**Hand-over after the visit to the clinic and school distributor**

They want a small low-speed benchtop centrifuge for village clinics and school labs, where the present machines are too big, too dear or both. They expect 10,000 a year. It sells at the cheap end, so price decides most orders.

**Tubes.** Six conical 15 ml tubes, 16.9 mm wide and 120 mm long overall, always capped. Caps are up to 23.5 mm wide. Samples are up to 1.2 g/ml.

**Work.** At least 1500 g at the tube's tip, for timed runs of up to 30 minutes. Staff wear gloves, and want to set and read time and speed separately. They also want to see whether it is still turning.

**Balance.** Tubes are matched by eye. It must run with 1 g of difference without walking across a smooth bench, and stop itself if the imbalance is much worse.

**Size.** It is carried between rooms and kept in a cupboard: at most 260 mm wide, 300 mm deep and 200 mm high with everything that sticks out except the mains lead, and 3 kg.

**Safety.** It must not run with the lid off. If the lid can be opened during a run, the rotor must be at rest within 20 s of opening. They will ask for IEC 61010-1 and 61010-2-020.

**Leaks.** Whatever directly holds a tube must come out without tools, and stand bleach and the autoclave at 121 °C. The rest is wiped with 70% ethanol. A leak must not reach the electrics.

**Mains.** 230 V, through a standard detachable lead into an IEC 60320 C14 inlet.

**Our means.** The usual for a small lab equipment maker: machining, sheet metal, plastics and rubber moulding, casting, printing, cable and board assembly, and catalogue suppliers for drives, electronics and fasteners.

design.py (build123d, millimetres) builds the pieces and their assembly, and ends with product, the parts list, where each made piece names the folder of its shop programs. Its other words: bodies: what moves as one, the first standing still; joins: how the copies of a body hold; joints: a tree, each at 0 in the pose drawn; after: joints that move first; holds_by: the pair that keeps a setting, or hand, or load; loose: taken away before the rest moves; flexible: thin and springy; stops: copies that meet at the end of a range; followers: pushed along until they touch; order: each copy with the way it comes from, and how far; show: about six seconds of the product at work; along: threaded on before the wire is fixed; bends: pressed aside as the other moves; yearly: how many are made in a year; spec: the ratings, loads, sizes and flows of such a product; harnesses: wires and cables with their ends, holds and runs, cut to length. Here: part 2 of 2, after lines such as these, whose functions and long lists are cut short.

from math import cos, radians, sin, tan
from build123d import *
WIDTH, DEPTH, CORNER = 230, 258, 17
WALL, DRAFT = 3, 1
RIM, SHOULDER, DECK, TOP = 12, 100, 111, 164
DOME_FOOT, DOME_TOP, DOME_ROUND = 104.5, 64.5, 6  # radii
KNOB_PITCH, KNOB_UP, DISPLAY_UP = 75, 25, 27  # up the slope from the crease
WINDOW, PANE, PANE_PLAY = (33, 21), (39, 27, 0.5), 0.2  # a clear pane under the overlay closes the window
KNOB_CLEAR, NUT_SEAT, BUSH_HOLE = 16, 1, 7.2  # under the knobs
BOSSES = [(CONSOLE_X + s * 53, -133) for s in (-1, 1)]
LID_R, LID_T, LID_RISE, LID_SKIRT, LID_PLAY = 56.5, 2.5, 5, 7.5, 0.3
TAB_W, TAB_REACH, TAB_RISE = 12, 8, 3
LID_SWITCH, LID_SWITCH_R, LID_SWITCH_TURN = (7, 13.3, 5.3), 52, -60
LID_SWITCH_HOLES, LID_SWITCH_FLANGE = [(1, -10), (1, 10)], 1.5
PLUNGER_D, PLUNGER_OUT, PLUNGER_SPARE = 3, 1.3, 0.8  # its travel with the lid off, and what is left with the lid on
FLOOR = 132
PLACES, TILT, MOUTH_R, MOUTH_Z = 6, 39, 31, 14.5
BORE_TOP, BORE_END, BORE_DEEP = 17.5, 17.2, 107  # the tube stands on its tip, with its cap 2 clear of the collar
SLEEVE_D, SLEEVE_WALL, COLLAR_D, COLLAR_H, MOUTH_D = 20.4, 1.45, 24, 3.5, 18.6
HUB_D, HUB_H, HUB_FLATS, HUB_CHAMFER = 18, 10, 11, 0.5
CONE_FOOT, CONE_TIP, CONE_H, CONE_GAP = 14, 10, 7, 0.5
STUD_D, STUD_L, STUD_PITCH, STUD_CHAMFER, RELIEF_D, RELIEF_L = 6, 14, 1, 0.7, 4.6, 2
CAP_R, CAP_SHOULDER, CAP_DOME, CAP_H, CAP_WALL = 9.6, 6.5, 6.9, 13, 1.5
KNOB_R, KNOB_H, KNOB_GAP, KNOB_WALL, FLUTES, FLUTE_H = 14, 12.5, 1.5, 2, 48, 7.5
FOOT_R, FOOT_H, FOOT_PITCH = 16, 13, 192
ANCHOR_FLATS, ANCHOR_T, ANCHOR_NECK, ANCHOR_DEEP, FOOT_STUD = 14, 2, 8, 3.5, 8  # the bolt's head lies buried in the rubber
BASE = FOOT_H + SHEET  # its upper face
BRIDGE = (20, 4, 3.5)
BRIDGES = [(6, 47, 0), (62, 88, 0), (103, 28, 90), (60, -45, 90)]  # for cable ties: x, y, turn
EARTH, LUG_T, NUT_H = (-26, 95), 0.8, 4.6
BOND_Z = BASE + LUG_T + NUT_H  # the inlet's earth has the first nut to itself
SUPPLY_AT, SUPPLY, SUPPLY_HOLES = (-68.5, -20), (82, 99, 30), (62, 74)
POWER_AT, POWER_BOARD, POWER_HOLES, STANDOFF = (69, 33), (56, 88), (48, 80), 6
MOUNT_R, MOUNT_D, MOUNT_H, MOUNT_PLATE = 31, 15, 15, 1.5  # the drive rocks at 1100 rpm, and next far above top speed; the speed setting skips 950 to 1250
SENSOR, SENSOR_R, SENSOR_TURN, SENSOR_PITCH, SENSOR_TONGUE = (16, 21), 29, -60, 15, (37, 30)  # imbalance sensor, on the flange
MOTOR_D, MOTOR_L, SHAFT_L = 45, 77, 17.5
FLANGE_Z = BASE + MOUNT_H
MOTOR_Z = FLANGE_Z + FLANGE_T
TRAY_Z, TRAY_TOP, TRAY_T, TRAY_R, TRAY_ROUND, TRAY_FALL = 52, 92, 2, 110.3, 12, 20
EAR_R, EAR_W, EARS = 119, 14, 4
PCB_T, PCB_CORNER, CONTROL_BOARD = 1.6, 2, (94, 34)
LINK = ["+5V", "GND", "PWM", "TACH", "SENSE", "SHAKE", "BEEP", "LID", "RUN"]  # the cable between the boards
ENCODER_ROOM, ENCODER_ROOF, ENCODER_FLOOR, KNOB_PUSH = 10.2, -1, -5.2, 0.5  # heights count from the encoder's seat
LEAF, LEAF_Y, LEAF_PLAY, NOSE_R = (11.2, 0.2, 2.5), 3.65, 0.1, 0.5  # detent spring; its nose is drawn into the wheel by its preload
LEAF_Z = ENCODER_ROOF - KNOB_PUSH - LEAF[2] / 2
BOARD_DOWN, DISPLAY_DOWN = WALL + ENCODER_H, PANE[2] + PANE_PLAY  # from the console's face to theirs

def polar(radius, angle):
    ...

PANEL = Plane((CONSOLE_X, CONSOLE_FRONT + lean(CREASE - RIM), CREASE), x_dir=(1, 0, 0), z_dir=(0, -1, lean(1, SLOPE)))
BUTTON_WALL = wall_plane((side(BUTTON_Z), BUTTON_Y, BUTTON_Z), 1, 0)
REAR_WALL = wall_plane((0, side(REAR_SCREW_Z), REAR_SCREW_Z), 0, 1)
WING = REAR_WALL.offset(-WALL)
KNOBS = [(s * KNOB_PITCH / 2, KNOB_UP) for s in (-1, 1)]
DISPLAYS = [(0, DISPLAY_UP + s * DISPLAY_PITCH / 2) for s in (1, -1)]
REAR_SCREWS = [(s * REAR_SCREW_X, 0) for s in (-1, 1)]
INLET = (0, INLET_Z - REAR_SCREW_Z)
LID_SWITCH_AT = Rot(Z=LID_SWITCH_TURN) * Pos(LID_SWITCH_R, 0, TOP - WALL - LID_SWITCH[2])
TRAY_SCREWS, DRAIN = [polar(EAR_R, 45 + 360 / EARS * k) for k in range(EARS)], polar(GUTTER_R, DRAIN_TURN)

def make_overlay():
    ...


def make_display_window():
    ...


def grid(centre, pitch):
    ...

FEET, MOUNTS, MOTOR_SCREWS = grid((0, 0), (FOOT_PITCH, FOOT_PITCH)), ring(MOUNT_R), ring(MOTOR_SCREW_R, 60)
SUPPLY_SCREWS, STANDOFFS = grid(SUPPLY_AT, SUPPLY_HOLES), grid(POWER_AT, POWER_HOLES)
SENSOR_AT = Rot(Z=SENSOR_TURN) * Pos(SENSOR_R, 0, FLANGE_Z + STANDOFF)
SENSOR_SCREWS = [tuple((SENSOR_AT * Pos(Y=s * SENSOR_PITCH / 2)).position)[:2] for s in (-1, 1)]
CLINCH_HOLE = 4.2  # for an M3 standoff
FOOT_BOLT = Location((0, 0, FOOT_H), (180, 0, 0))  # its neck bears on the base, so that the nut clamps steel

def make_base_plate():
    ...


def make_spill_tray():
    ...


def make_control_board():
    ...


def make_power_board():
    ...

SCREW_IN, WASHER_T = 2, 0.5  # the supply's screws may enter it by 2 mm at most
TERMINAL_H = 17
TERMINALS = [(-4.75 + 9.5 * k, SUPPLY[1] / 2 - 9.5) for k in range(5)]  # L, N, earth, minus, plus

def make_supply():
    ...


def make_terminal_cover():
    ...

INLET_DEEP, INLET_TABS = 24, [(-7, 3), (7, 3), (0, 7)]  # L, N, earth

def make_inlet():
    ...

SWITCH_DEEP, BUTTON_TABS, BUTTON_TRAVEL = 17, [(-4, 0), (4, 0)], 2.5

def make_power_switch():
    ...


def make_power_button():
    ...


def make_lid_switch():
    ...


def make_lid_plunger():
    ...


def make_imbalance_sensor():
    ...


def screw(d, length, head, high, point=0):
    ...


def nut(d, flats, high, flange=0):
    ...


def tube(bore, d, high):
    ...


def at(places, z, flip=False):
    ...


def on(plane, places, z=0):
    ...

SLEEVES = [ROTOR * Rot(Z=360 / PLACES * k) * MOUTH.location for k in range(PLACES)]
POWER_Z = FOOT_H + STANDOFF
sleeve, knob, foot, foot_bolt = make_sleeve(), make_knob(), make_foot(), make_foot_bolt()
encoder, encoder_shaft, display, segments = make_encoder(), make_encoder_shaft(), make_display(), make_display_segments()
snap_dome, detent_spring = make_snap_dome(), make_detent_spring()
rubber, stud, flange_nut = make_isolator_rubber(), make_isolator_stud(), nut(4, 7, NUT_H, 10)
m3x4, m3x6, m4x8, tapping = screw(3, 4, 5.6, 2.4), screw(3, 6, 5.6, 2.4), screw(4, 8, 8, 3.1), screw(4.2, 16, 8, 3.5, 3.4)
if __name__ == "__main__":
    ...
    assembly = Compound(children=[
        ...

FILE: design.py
        *[place * m4x8 for place in at(MOTOR_SCREWS, FLANGE_Z, True) + on(REAR_WALL, REAR_SCREWS)],  # M4 screw
        *[place * rubber for place in at(MOUNTS, BASE + MOUNT_H / 2)],  # Isolator rubber
        *[place * stud for place in at(MOUNTS, BASE) + at(MOUNTS, FLANGE_Z, True)],  # Isolator stud
        *[place * flange_nut for place in at(MOUNTS, FOOT_H, True) + at(MOUNTS, MOTOR_Z) + at(FEET, BASE) + at([EARTH], BASE + LUG_T) + at([EARTH], BOND_Z + LUG_T)],  # Flange nut
        Pos(Z=FOOT_H) * make_base_plate(),  # Base plate-1
        *[place * foot for place in at(FEET, 0)],  # Foot
        *[place * FOOT_BOLT * foot_bolt for place in at(FEET, 0)],  # Foot bolt
        Pos(*EARTH, FOOT_H) * tube(0, 4, 15),  # Earth stud-1
        Location() * make_spill_tray(),  # Spill tray-1
        *[place * tapping for place in at(TRAY_SCREWS, TRAY_TOP - TRAY_T, True) + at(BOSSES, FOOT_H, True)],  # Tapping screw
        LID_SWITCH_AT * make_lid_switch(),  # Lid switch-1
        LID_SWITCH_AT * make_lid_plunger(),  # Lid switch plunger-1
        *[LID_SWITCH_AT * place * screw(2.2, 6.5, 4, 1.6, 1.6) for place in at(LID_SWITCH_HOLES, -LID_SWITCH_FLANGE, True)],  # Switch screw
        SENSOR_AT * make_imbalance_sensor(),  # Imbalance sensor-1
        Pos(*SUPPLY_AT, BASE) * make_supply(),  # Power supply-1
        Pos(*SUPPLY_AT, BASE) * make_terminal_cover(),  # Terminal cover-1
        *[place * tube(3.2, 7, WASHER_T) for place in at(SUPPLY_SCREWS, FOOT_H, True)],  # Spring washer
        *[place * m3x4 for place in at(SUPPLY_SCREWS, FOOT_H - WASHER_T, True)],  # Supply screw
        *[place * tube(3, CLINCH_HOLE, STANDOFF) for place in at(STANDOFFS, FOOT_H) + at(SENSOR_SCREWS, FLANGE_Z)],  # Standoff
        Pos(*POWER_AT, POWER_Z) * make_power_board(),  # Power board-1
        *[place * m3x6 for place in at(STANDOFFS, POWER_Z + PCB_T) + at(SENSOR_SCREWS, FLANGE_Z + STANDOFF + PCB_T)],  # Board screw
        WING.location * Pos(*INLET) * make_inlet(),  # Inlet-1
        BUTTON_WALL.location * make_power_switch(),  # Power switch-1
        BUTTON_WALL.location * make_power_button(),  # Power button-1
        PANEL.location * Pos(0, KNOB_UP, -BOARD_DOWN - PCB_T) * make_control_board(),  # Control board-1
        *[place * encoder for place in on(PANEL, KNOBS, -WALL)],  # Encoder
        *[place * encoder_shaft for place in on(PANEL, KNOBS, -WALL)],  # Encoder shaft
        *[place * snap_dome for place in on(PANEL, KNOBS, ENCODER_FLOOR - WALL)],  # Snap dome
        *[place * Pos(Y=LEAF_Y) * detent_spring for place in on(PANEL, KNOBS, LEAF_Z - WALL)],  # Detent spring
        *[place * nut(7, 10, 2) for place in on(PANEL, KNOBS, -NUT_SEAT)],  # Panel nut
        *[place * display for place in on(PANEL, DISPLAYS, -DISPLAY_DOWN)],  # Display
        *[place * segments for place in on(PANEL, DISPLAYS, -DISPLAY_DOWN)],  # Display segments
        PANEL.location * Pos(0, DISPLAY_UP, -PANE[2]) * make_display_window(),  # Display window-1
        PANEL.location * make_overlay(),  # Overlay-1
        *[place * knob for place in on(PANEL, KNOBS, KNOB_GAP)],  # Knob
    ])


def copies(name, first, last):
    return [f"{name}-{k}" for k in range(first, last + 1)]


def made(folder, material, finish):
    return {"folder": folder, "material": material, "finish": finish}


def thread(male, d, pitch, start, end):
    return {"male": male, "d": d, "pitch": pitch, "from": start, "to": end}


def put(names, way, travel):
    return {"put": names, "from": list(way), "travel": travel}


def point(plane, x, y, z=0):
    return list(plane.from_local_coords((x, y, z)))


def act(name, joint, grip, place, by, curve, source="worked"):
    return {"act": name, "joint": joint, "from": curve[0][0], "to": curve[-1][0], "grip": grip, "at": place, "hold": "Housing-1", "by": by, "curve": curve, "source": source}


def tabs(copy, by, out, names, places):
    """Wire ends on the tabs or screws of one unit."""
    return {"on": copy, "by": by, "at": [sum(v) / len(places) for v in zip(*places)], "out": list(out), "pins": dict(zip(names, places))}


def tie(k):
    x, y, turn = BRIDGES[k]
    return {"tie": "Base plate-1", "at": [x, y, BASE + BRIDGE[2] + 2.3], "along": [cos(radians(turn)), sin(radians(turn)), 0]}


def motor_leads(angle):
    x, y = cos(radians(angle)), sin(radians(angle))
    return {"on": "Motor-1", "by": "lead", "at": [x * MOTOR_D / 2, y * MOTOR_D / 2, MOTOR_Z + 10], "out": [x, y, 0], "row": [-y, x, 0], "pitch": 2}


def glued(z):
    """On the dome's inner face, below the lid switch."""
    fall = (DOME_FOOT - DOME_TOP) / (TOP - DECK)
    r = DOME_FOOT - WALL / 2 - fall * (z - DECK + WALL) - 1.9
    return {"by": "glue", "on": "Housing-1", "at": [*polar(r, LID_SWITCH_TURN), z], "along": [*polar(fall, LID_SWITCH_TURN), -1]}


def leads(copy, place, x, z):
    """Wires that a unit comes with, leaving along its own x."""
    plane = Plane(place)
    return {"on": copy, "by": "lead", "at": point(plane, x, 0, z), "out": list(plane.x_dir), "row": list(plane.y_dir), "pitch": 1.5}


def socket(ref, board="Power board-1"):
    return {"board": board, "ref": ref}


LID_LIFT, SLEEVE_LIFT = 150, 115
LID_TAB = [0, LID_R + TAB_REACH, TOP + TAB_RISE]
LID_RUBS = [["Lid-1", "Housing-1"], "spring of the bought lid switch"]
SUPPLY_POLES = [[SUPPLY_AT[0] + x, SUPPLY_AT[1] + y, BASE + TERMINAL_H] for x, y in TERMINALS]
UP, DOWN, OUT = (0, 0, 1), (0, 0, -1), list(PANEL.z_dir)
IN = [-v for v in OUT]
MOTOR = "brushed DC motor 45 x 77, 24 V 40 W, 5000 rpm free, ball bearings, Hall pickup, shaft 6 with flat, 3 x M4 in the rear face"
ISOLATOR = "rubber buffer mount 15 x 15 M4, two studs 10 mm"  # 57 N/mm
POWER_SUPPLY = "switching power supply in a vented case, 230 V to 24 V 2.2 A, 50 W"
ENCODER = "incremental encoder with push switch 5 N, 20 detents, 10 N mm, M7 bush, 6 mm flatted shaft"  # EC11; it comes with its dome and detent spring
SWITCH = "round latching push switch, hole 25, on-off, 6 A 250 V"
LID_MICROSWITCH = "sealed microswitch IP67 with flange and leads, normally open, 1 A 24 V, cam plunger 0.8 N, switches at 0.5 of 2.1 mm"
LED_DISPLAY = "LED display 2841AS, 0.28 inch, four digits, common cathode, 5 V 0.3 W"

product = {
    "name": "Low-speed benchtop centrifuge",
    "yearly": 10000,
    "pieces": {
        "Housing": made("housing", "ABS V0", "white plastic"),
        "Lid": made("lid", "PC", "#1548ff clear plastic"),
        "Rotor": made("rotor", "PA6-GF30", "#f2601a plastic"),
        "Sleeve": made("sleeve", "PP medical", "grey plastic"),
        "Rotor cap": made("rotor_cap", "PP", "white plastic"),
        "Hub": made("hub", "brass C360", "brass") | {"threads": [thread(True, STUD_D, STUD_PITCH, [0, 0, HUB_H + CONE_H + RELIEF_L], [0, 0, HUB_H + CONE_H + STUD_L])]},
        "Motor flange": made("motor_flange", "galvanised steel DX51D", "zinc steel"),
        "Base plate": made("base_plate", "galvanised steel DX51D", "zinc steel"),
        "Spill tray": made("spill_tray", "PP V0", "black plastic"),
        "Foot": made("foot", "rubber NR", "black rubber"),
        "Foot bolt": made("foot_bolt", "cold-heading steel C10C", "zinc steel") | {"threads": [thread(True, 4, 0.7, [0, 0, -1], [0, 0, -FOOT_STUD])]},
        "Knob": made("knob", "ABS", "white plastic"),
        "Overlay": made("overlay", "PET", "#2e2b2c plastic"),
        "Display window": made("display_window", "PET", "clear"),
        "Control board": made("control_board", "FR4", "green"),
        "Power board": made("power_board", "FR4", "green"),
        "Motor": {"bought": MOTOR, "material": "steel", "finish": "zinc steel", "grams": 520, "threads": [thread(False, 4, 0.7, [x, y, 0], [x, y, 8]) for x, y in MOTOR_SCREWS]},
        "Motor shaft": {"bought": MOTOR, "material": "steel", "finish": "steel", "grams": 6.5},
        "Isolator rubber": {"bought": ISOLATOR, "material": "rubber, 55 shore a", "finish": "black", "grams": 2.4, "flexible": True},
        "Isolator stud": {"bought": ISOLATOR, "material": "zinc steel", "finish": "zinc steel", "grams": 2.9, "threads": [thread(True, 4, 0.7, [0, 0, 0], [0, 0, -10])]},
        "Power supply": {"bought": POWER_SUPPLY, "material": "aluminium", "finish": "aluminium", "grams": 230,
                         "threads": [thread(False, 3, 0.5, [x, y, 0], [x, y, SCREW_IN]) for x, y in grid((0, 0), SUPPLY_HOLES)]},
        "Terminal cover": {"bought": POWER_SUPPLY, "material": "pc", "finish": "clear", "grams": 1.5},
        "Inlet": {"bought": "IEC appliance inlet C14, 10 A, with fuse, snap-in, 1.5 mm panel", "material": "pa6", "finish": "black plastic", "grams": 17},  # its fuse is not drawn
        "Power switch": {"bought": SWITCH, "material": "pa6", "finish": "black plastic", "grams": 8},
        "Power button": {"bought": SWITCH, "material": "pc", "finish": "grey plastic", "grams": 2},
        "Lid switch": {"bought": LID_MICROSWITCH, "material": "pbt", "finish": "black plastic", "grams": 1.4},
        "Lid switch plunger": {"bought": LID_MICROSWITCH, "material": "pom", "finish": "white plastic", "grams": 0.07},
        "Imbalance sensor": {"bought": "analog accelerometer module ADXL325, 5 g, with regulator and leads, 5 V 0.01 W, 21 x 16", "material": "fr4", "finish": "blue", "grams": 1.5},
        "Encoder": {"bought": ENCODER, "material": "zinc steel", "finish": "zinc steel", "grams": 4.5, "threads": [thread(True, 7, 0.75, [0, 0, 0.5], [0, 0, 5])]},
        "Encoder shaft": {"bought": ENCODER, "material": "aluminium", "finish": "aluminium", "grams": 1.2},
        "Snap dome": {"bought": ENCODER, "material": "stainless spring steel 301", "finish": "stainless steel", "grams": 0.06, "flexible": True},
        "Detent spring": {"bought": ENCODER, "material": "stainless spring steel 301", "finish": "stainless steel", "grams": 0.05, "flexible": True},
        "Panel nut": {"bought": "thin panel nut M7x0.75, hexagon 10, 2 thick, brass", "material": "brass", "finish": "nickel", "grams": 0.9, "threads": [thread(False, 7, 0.75, [0, 0, 0], [0, 0, 2])]},
        "Display": {"bought": LED_DISPLAY, "material": "pbt", "finish": "#3a3c40 plastic", "grams": 2.5},
        "Display segments": {"bought": LED_DISPLAY, "material": "epoxy", "finish": "#d8d4c8 plastic", "grams": 0.4},
        "Flange nut": {"bought": "serrated flange nut M4, class 8, zinc plated", "material": "steel, class 8", "finish": "zinc steel", "grams": 1.5, "threads": [thread(False, 4, 0.7, [0, 0, 0], [0, 0, NUT_H])]},
        "Rotor nut": {"bought": "ISO4032 M6"},  # tightened to 2 N m
        "Disc spring": {"bought": "conical spring washer 12.5 x 6.2 x 0.7, 1 high when free, 660 N", "material": "spring steel 51CrV4", "finish": "phosphated, dark grey", "grams": 0.51},  # DIN 2093 A, pressed flat; it follows the rotor's creep
        "Rotor washer": {"bought": "large or penny washer ISO7093 M6, 18 x 1.6, zinc steel", "material": "zinc steel", "finish": "zinc steel", "grams": 2.8},
        "Set screw": {"bought": "ISO4026 M4x6"},  # with a locking patch
        "Earth stud": {"bought": "STUD M4x15"},
        "Standoff": {"bought": "STANDOFF M3x6"},
        "Spring washer": {"bought": "DIN137 M3"},
        "Supply screw": {"bought": "ISO7045 M3x4"},
        "Board screw": {"bought": "ISO7045 M3x6"},  # with a locking patch
        "M4 screw": {"bought": "ISO7045 M4x8"},  # with a locking patch
        "Tapping screw": {"bought": "TAPPING 4.2x16"},
        "Switch screw": {"bought": "TAPPING 2.2x6.5"},
    },
    "bodies": {
        "frame": ["Base plate-1", "Housing-1"],
        "rotor": ["Motor shaft-1", "Hub-1", "Set screw-1", "Rotor-1", "Rotor washer-1", "Disc spring-1", "Rotor nut-1", "Rotor cap-1", *copies("Sleeve", 2, PLACES)],
        "sleeve": ["Sleeve-1"],  # all six lift out alike
        "lid": ["Lid-1"],
        "timer knob": ["Encoder shaft-1", "Knob-1"],
        "speed knob": ["Encoder shaft-2", "Knob-2"],
        "button": ["Power button-1"],
        "plunger": ["Lid switch plunger-1"],
    },
    "joins": [
        *[[name, "Rotor-1", "rests"] for name in copies("Sleeve", 2, PLACES)],
        ["Rotor cap-1", "Rotor nut-1", "press"],  # on crush ribs, as are the knobs
        *[[f"Knob-{k}", f"Encoder shaft-{k}", "press"] for k in (1, 2)],
        *[[f"{name}-{k}", "Control board-1", "solder"] for name in ("Encoder", "Display") for k in (1, 2)],
        *[[name, "Base plate-1", "press"] for name in ("Earth stud-1", *copies("Standoff", 1, 4))],  # self-clinching, their heads and grooves not drawn
        *[[name, "Motor flange-1", "press"] for name in copies("Standoff", 5, 6)],
        *[[f"Foot-{k}", f"Foot bolt-{k}", "overmould"] for k in range(1, 5)],
        ["Overlay-1", "Housing-1", "glue"],
        ["Display window-1", "Overlay-1", "glue"],
        ["Inlet-1", "Base plate-1", "snap"],
        ["Power switch-1", "Housing-1", "snap"],
    ],
    "joints": [
        {"name": "spin", "type": "hinge", "on": "frame", "moves": "rotor", "at": [0, 0, MOTOR_Z + MOTOR_L], "axis": UP},
        {"name": "lid", "type": "slide", "on": "frame", "moves": "lid", "at": [0, 0, TOP], "axis": UP, "range": [0, LID_LIFT], "loose": True},  # it also turns freely
        {"name": "sleeve", "type": "slide", "on": "rotor", "moves": "sleeve", "at": list(SLEEVES[0].position), "axis": list(SLEEVES[0].z_axis.direction), "range": [0, SLEEVE_LIFT], "loose": True, "after": {"lid": LID_LIFT}},
        *[{"name": name, "type": "turn-slide", "on": "frame", "moves": f"{name} knob", "at": point(PANEL, *KNOBS[k]), "axis": IN, "range": {"slide": [0, KNOB_PUSH]}, "holds_by": [f"Detent spring-{k + 1}", f"Encoder shaft-{k + 1}"]}
          for k, name in enumerate(("timer", "speed"))],
        {"name": "power", "type": "slide", "on": "frame", "moves": "button", "at": list(BUTTON_WALL.origin), "axis": list(-BUTTON_WALL.z_dir), "range": [0, BUTTON_TRAVEL], "holds_by": ["Power switch-1", "Power button-1"]},
        {"name": "lid switch", "type": "slide", "on": "frame", "moves": "plunger", "at": point(Plane(LID_SWITCH_AT), 0, 0, LID_SWITCH[2] / 2), "axis": [*polar(-1, LID_SWITCH_TURN), 0], "range": [-PLUNGER_SPARE, PLUNGER_OUT]},
    ],
    "followers": [{"joint": "lid switch", "between": ["Lid switch plunger-1", "Lid-1"], "toward": 1}],
    "bends": [[f"Detent spring-{k}", f"Encoder shaft-{k}"] for k in (1, 2)],
    "stops": [{"joint": "power", "at": BUTTON_TRAVEL, "between": ["Power button-1", "Power switch-1"]}],
    "order": [
        {"put": ["Base plate-1"]},
        put(["Earth stud-1", *copies("Standoff", 1, 4)], DOWN, 20),
        *[{"group": f"foot {k}", "steps": [{"put": [f"Foot bolt-{k}"]}, put([f"Foot-{k}"], DOWN, 20)]} for k in range(1, 5)],  # the rubber is cured round the bolt in its mould
        *[put([f"@foot {k}"], DOWN, 20) for k in range(1, 5)],
        put(copies("Flange nut", 7, 10), UP, 20),
        put(["Power supply-1", "Terminal cover-1"], UP, 50),
        put(copies("Spring washer", 1, 4), DOWN, 20),
        put(copies("Supply screw", 1, 4), DOWN, 20),
        put(["Power board-1"], UP, 50),
        put(copies("Board screw", 1, 4), UP, 20),
        put(["Inlet-1"], WING.z_dir, 40),
        *[put([f"Isolator rubber-{k}", f"Isolator stud-{k}", f"Isolator stud-{k + 3}"], UP, 30) for k in (1, 2, 3)],
        put(copies("Flange nut", 1, 3), DOWN, 20),
        {"group": "flange", "steps": [
            {"put": ["Motor flange-1"]},
            put(copies("Standoff", 5, 6), DOWN, 20),
            put(["Imbalance sensor-1"], UP, 20),
            put(copies("Board screw", 5, 6), UP, 20),
        ]},
        {"group": "drive", "steps": [
            {"put": ["Motor-1", "Motor shaft-1"]},
            put(["@flange"], DOWN, 20),
            put(copies("M4 screw", 1, 3), DOWN, 20),
            put(["Hub-1"], UP, 20),
            put(["Set screw-1"], (1, 0, 0), 15),
        ]},
        put(["@drive"], UP, 50),
        put(copies("Flange nut", 4, 6), UP, 20),
        *[put([name], UP, 20) for name in copies("Flange nut", 11, 12)],
        {"group": "controls", "steps": [
            {"put": ["Control board-1"]},
            *[put([f"{name}-{k}" for name in unit], OUT, 20) for unit in (("Display", "Display segments"), ("Encoder", "Encoder shaft", "Snap dome", "Detent spring")) for k in (1, 2)],
        ]},
        {"group": "cover", "steps": [
            {"put": ["Housing-1"]},
            {"put": ["@controls"], "path": [[25 * v for v in IN], [0, 0, -70]]},
            put(copies("Panel nut", 1, 2), OUT, 20),
            put(["Display window-1"], OUT, 20),
            put(["Overlay-1"], OUT, 20),
            put(copies("Knob", 1, 2), OUT, 20),
            put(["Lid switch-1", "Lid switch plunger-1"], DOWN, 155),
            put(copies("Switch screw", 1, 2), DOWN, 20),
            put(["Rotor-1"], DOWN, 145),  # laid in the upturned dome; the tray keeps it there
            put(["Spill tray-1"], DOWN, 95),
            put(copies("Tapping screw", 1, EARS), DOWN, 20),
            put(["Power switch-1", "Power button-1"], BUTTON_WALL.z_dir, 35),
        ]},
        put(["@cover"], UP, 150),  # it lifts off again, with tray and rotor, once the rotor's nut and the four screws are out
        put(copies("Tapping screw", 5, 6), DOWN, 20),
        put(copies("M4 screw", 4, 5), WING.z_dir, 20),
        *[put([name], UP, 40) for name in ("Rotor washer-1", "Disc spring-1", "Rotor nut-1", "Rotor cap-1")],
        *[put([f"Sleeve-{k + 1}"], place.z_axis.direction, 135) for k, place in enumerate(SLEEVES)],
        put(["Lid-1"], UP, 20),
    ],
    "spec": {
        "size": [WIDTH, DEPTH, TOP + LID_RISE + LID_T], "grams": 2600, "volts": 230, "watts": 50, "rpm": 4000, "rcf": 1790,  # knobs, button and rear screws stand out of this size
        "mates": [["Sleeve-1", "tube 15 hole"]],
        "wetted": copies("Sleeve", 1, PLACES), "meets": ["water", "ethanol", "bleach", "autoclave"], "range_c": [4, 121],  # for the sleeves alone, wetted by a leak or in washing
        "loads": [{"joint": "spin", "newton_metres": 0.3}, {"on": "Rotor-1", "newtons": 18, "way": [1, 0, 0]},  # the motor's stall torque, and a gram of imbalance
                  {"on": "Sleeve-2", "newtons": 260, "way": list(-SLEEVES[1].z_axis.direction), "at": point(Plane(SLEEVES[1]), 0, 0, -BORE_DEEP)},  # a full tube of dense sample and its sleeve, along their axis
                  {"on": "Sleeve-2", "newtons": 280, "way": list(SLEEVES[1].x_axis.direction), "at": point(Plane(SLEEVES[1]), BORE_END / 2, 0, -58)}],  # and across it

        "acts": [
            act("lift lid", "lid", "Lid-1", LID_TAB, LID_RUBS, [[0, 0.8], [0.7, 0.8], [2, 0.1], [3, 0.3], [LID_LIFT, 0.3]]),
            act("index rotor", "spin", "Rotor cap-1", [0, CAP_R - 0.3, FLOOR + CAP_SHOULDER], ["brush and bearing drag of the bought motor"], [[0, 12], [5, 9], [360 / PLACES, 9]], "usual for such a motor"),  # with the lid off
            {"act": "tube into hole", "mate": "tube 15", "hold": "Housing-1", "by": ["sliding in the sleeve"], "curve": [[0, 0.05], [BORE_DEEP, 0.05]], "source": "worked"},
            act("put lid on", "lid", "Lid-1", LID_TAB, LID_RUBS, [[LID_LIFT, -0.3], [3, -0.3], [1.5, 1.1], [0.7, 0.2], [0, 0.2]]),
            act("key press, power on", "power", "Power button-1", point(BUTTON_WALL, 0, 0, 1.6), ["spring and latch of the bought switch"], [[0, 1.5], [1.8, 4.5], [2, 3], [BUTTON_TRAVEL, 5]], "usual for such a switch"),
            *[act(f"knob detent, set {name}", f"{name}.turn", f"Knob-{k + 1}", point(PANEL, KNOBS[k][0] + KNOB_R, KNOB_UP, 6),
                  [f"Detent spring-{k + 1}", [f"Detent spring-{k + 1}", f"Encoder shaft-{k + 1}"], [f"Encoder-{k + 1}", f"Encoder shaft-{k + 1}"]],
                  [[0, 4], [5, 10], [13, -4], [17, -1], [18, 4], [23, 10], [31, -4], [36, -1]], "worked; the peak is that of the encoder's data sheet") for k, name in enumerate(("timer", "speed"))],
            act("key press, start or stop", "speed.slide", "Knob-2", point(PANEL, *KNOBS[1], KNOB_GAP + KNOB_H - 0.5), ["Snap dome-2", "rated push switch of the bought encoder"],
                [[0, 2.1], [0.12, 5], [0.38, 2.3], [KNOB_PUSH, 5]], "worked; the peak is that of the encoder's data sheet"),
            {"act": "tube from hole", "mate": "tube 15", "hold": "Housing-1", "by": ["sliding in the sleeve"], "curve": [[0, 0.1], [BORE_DEEP, 0.07]], "source": "worked"},
            act("lift sleeve out to wash", "sleeve", "Sleeve-1", point(Plane(SLEEVES[0]), 0.3 - COLLAR_D / 2, 0, -COLLAR_H), [["Sleeve-1", "Rotor-1"]], [[0, 0.1], [SLEEVE_LIFT, 0.07]]),
        ],
    },
    "harnesses": [
        {"name": "Mains", "after": "Flange nut-4",
         "ends": {"inlet": tabs("Inlet-1", "spade 6.3", -WING.z_dir, "LNE", [point(WING, x, INLET[1] + y, -INLET_DEEP) for x, y in INLET_TABS]),
                  "switch": tabs("Power switch-1", "spade 4.8", -BUTTON_WALL.z_dir, "12", [point(BUTTON_WALL, x, y, -SWITCH_DEEP) for x, y in BUTTON_TABS]),
                  "supply": tabs("Power supply-1", "fork", (0, 1, 0), "LNE", SUPPLY_POLES[:3]),
                  "earth": {"on": "Earth stud-1", "by": "ring M4", "at": [*EARTH, BASE], "out": [0, -1, 0], "row": UP},
                  "bond": {"on": "Earth stud-1", "by": "ring M4", "at": [*EARTH, BOND_Z], "out": [0, -1, 0], "row": UP, "after": "Flange nut-11"}},
         "holds": {"branch": {"at": [-14, 57, 36], "along": [1, 0, 0]}, "rear": tie(1), "side": tie(2)},
         "runs": [["inlet", 28, "branch", 70, "supply"], ["earth", 50, "branch"], ["bond", 42, "branch"], {"via": ["branch", 95, [25, 75, 28], "rear", 90, [103, 70, 21], "side", 205, [102, -30, 20], [90, -78, 22], [60, -82, 30], [50, -62, 42], "switch"], "cover": "sleeve"}],  # long enough to lift the cover off
         "wires": [["L", "inlet.L", "switch.1", "0.75 mm2 brown", 0.5], ["L switched", "switch.2", "supply.L", "0.75 mm2 brown", 0.5], ["N", "inlet.N", "supply.N", "0.75 mm2 blue", 0.5],
                   ["PE", "inlet.E", "earth.1", "0.75 mm2 green-yellow"], ["PE", "bond.1", "supply.E", "0.75 mm2 green-yellow"]]},
        {"name": "24 V", "after": "Flange nut-4",
         "ends": {"supply": tabs("Power supply-1", "fork", (0, 1, 0), "21", SUPPLY_POLES[3:]), "board": socket("J1")},
         "holds": {"tie": tie(0)},
         "runs": [{"via": ["supply", 60, "tie", 60, "board"], "cover": "sleeve"}],
         "wires": [["+24V", "supply.1", "board.1", "AWG20 red", 2.2], ["GND", "supply.2", "board.2", "AWG20 black", 2.2]]},
        {"name": "Motor", "after": "Flange nut-4",
         "ends": {"motor": motor_leads(75), "board": socket("J2")},
         "runs": [{"via": ["motor", 65, "board"], "cover": "twisted"}],
         "wires": [["DRIVE", "motor.1", "board.1", "AWG22 red", 1.8], ["MOTOR", "motor.2", "board.2", "AWG22 black", 1.8]]},
        {"name": "Hall pickup", "after": "Flange nut-4",
         "ends": {"motor": motor_leads(40), "board": socket("J3")},
         "runs": [["motor", 45, "board"]],
         "wires": [[net, f"motor.{k}", f"board.{k}", f"AWG26 {colour}", 0.01] for k, (net, colour) in enumerate((("+5V", "red"), ("GND", "black"), ("TACH", "yellow")), 1)]},
        {"name": "Imbalance sensor", "after": "Flange nut-4",
         "ends": {"sensor": leads("Imbalance sensor-1", SENSOR_AT, SENSOR[0] - 3, PCB_T + 1.5), "board": socket("J5")},
         "runs": [["sensor", 75, "board"]],
         "wires": [[net, f"sensor.{k}", f"board.{k}", f"AWG26 {colour}", 0.01] for k, (net, colour) in enumerate((("+5V", "red"), ("GND", "black"), ("SHAKE", "blue")), 1)]},
        {"name": "Lid switch", "after": "Switch screw-1",
         "ends": {"switch": leads("Lid switch-1", LID_SWITCH_AT, LID_SWITCH[0] / 2, 1.5), "board": socket("J2", "Control board-1")},
         "holds": {"top": glued(148), "middle": glued(128), "lip": glued(109)},
         "runs": [["switch", 20, "top", 26, "middle", 25, "lip", 100, [*polar(TRAY_R + 5, LID_SWITCH_TURN), TRAY_TOP - 5], [56, -101, 45], "board"]],
         "wires": [["+5V", "switch.1", "board.1", "AWG26 red", 0.16], ["LID", "switch.2", "board.2", "AWG26 violet", 0.16]]},  # the coils of two relays
        {"name": "Controls", "after": "Flange nut-4",
         "ends": {"power": socket("J4"), "control": socket("J1", "Control board-1")},
         "holds": {"tie": tie(3)},
         "runs": [{"via": ["power", 60, "tie", 200, [45, -64, 20], [-12, -62, 24], [-12, -88, 28], "control"], "cover": "sleeve"}],
         "wires": [[net, f"power.{k}", f"control.{k}", f"AWG26 {colour}", 0.3] for k, (net, colour) in enumerate(zip(LINK, ("red", "black", "white", "yellow", "green", "blue", "orange", "violet", "grey")), 1)]},
    ],
    "show": [
        {"move": {"lid": 90}, "seconds": 0.8},
        {"move": {"spin": 60}, "seconds": 0.6},
        {"move": {"lid": 0}, "seconds": 0.8},
        {"move": {"power": BUTTON_TRAVEL}, "seconds": 0.3},
        {"light": True, "seconds": 0.3},
        {"move": {"timer.turn": 180}, "seconds": 0.6},
        {"move": {"speed.turn": 270}, "seconds": 0.6},
        {"move": {"speed.slide": KNOB_PUSH}, "seconds": 0.2},
        {"move": {"speed.slide": 0}, "seconds": 0.2},
        {"move": {"spin": 1860}, "seconds": 2.5, "steady": True},
    ],
}
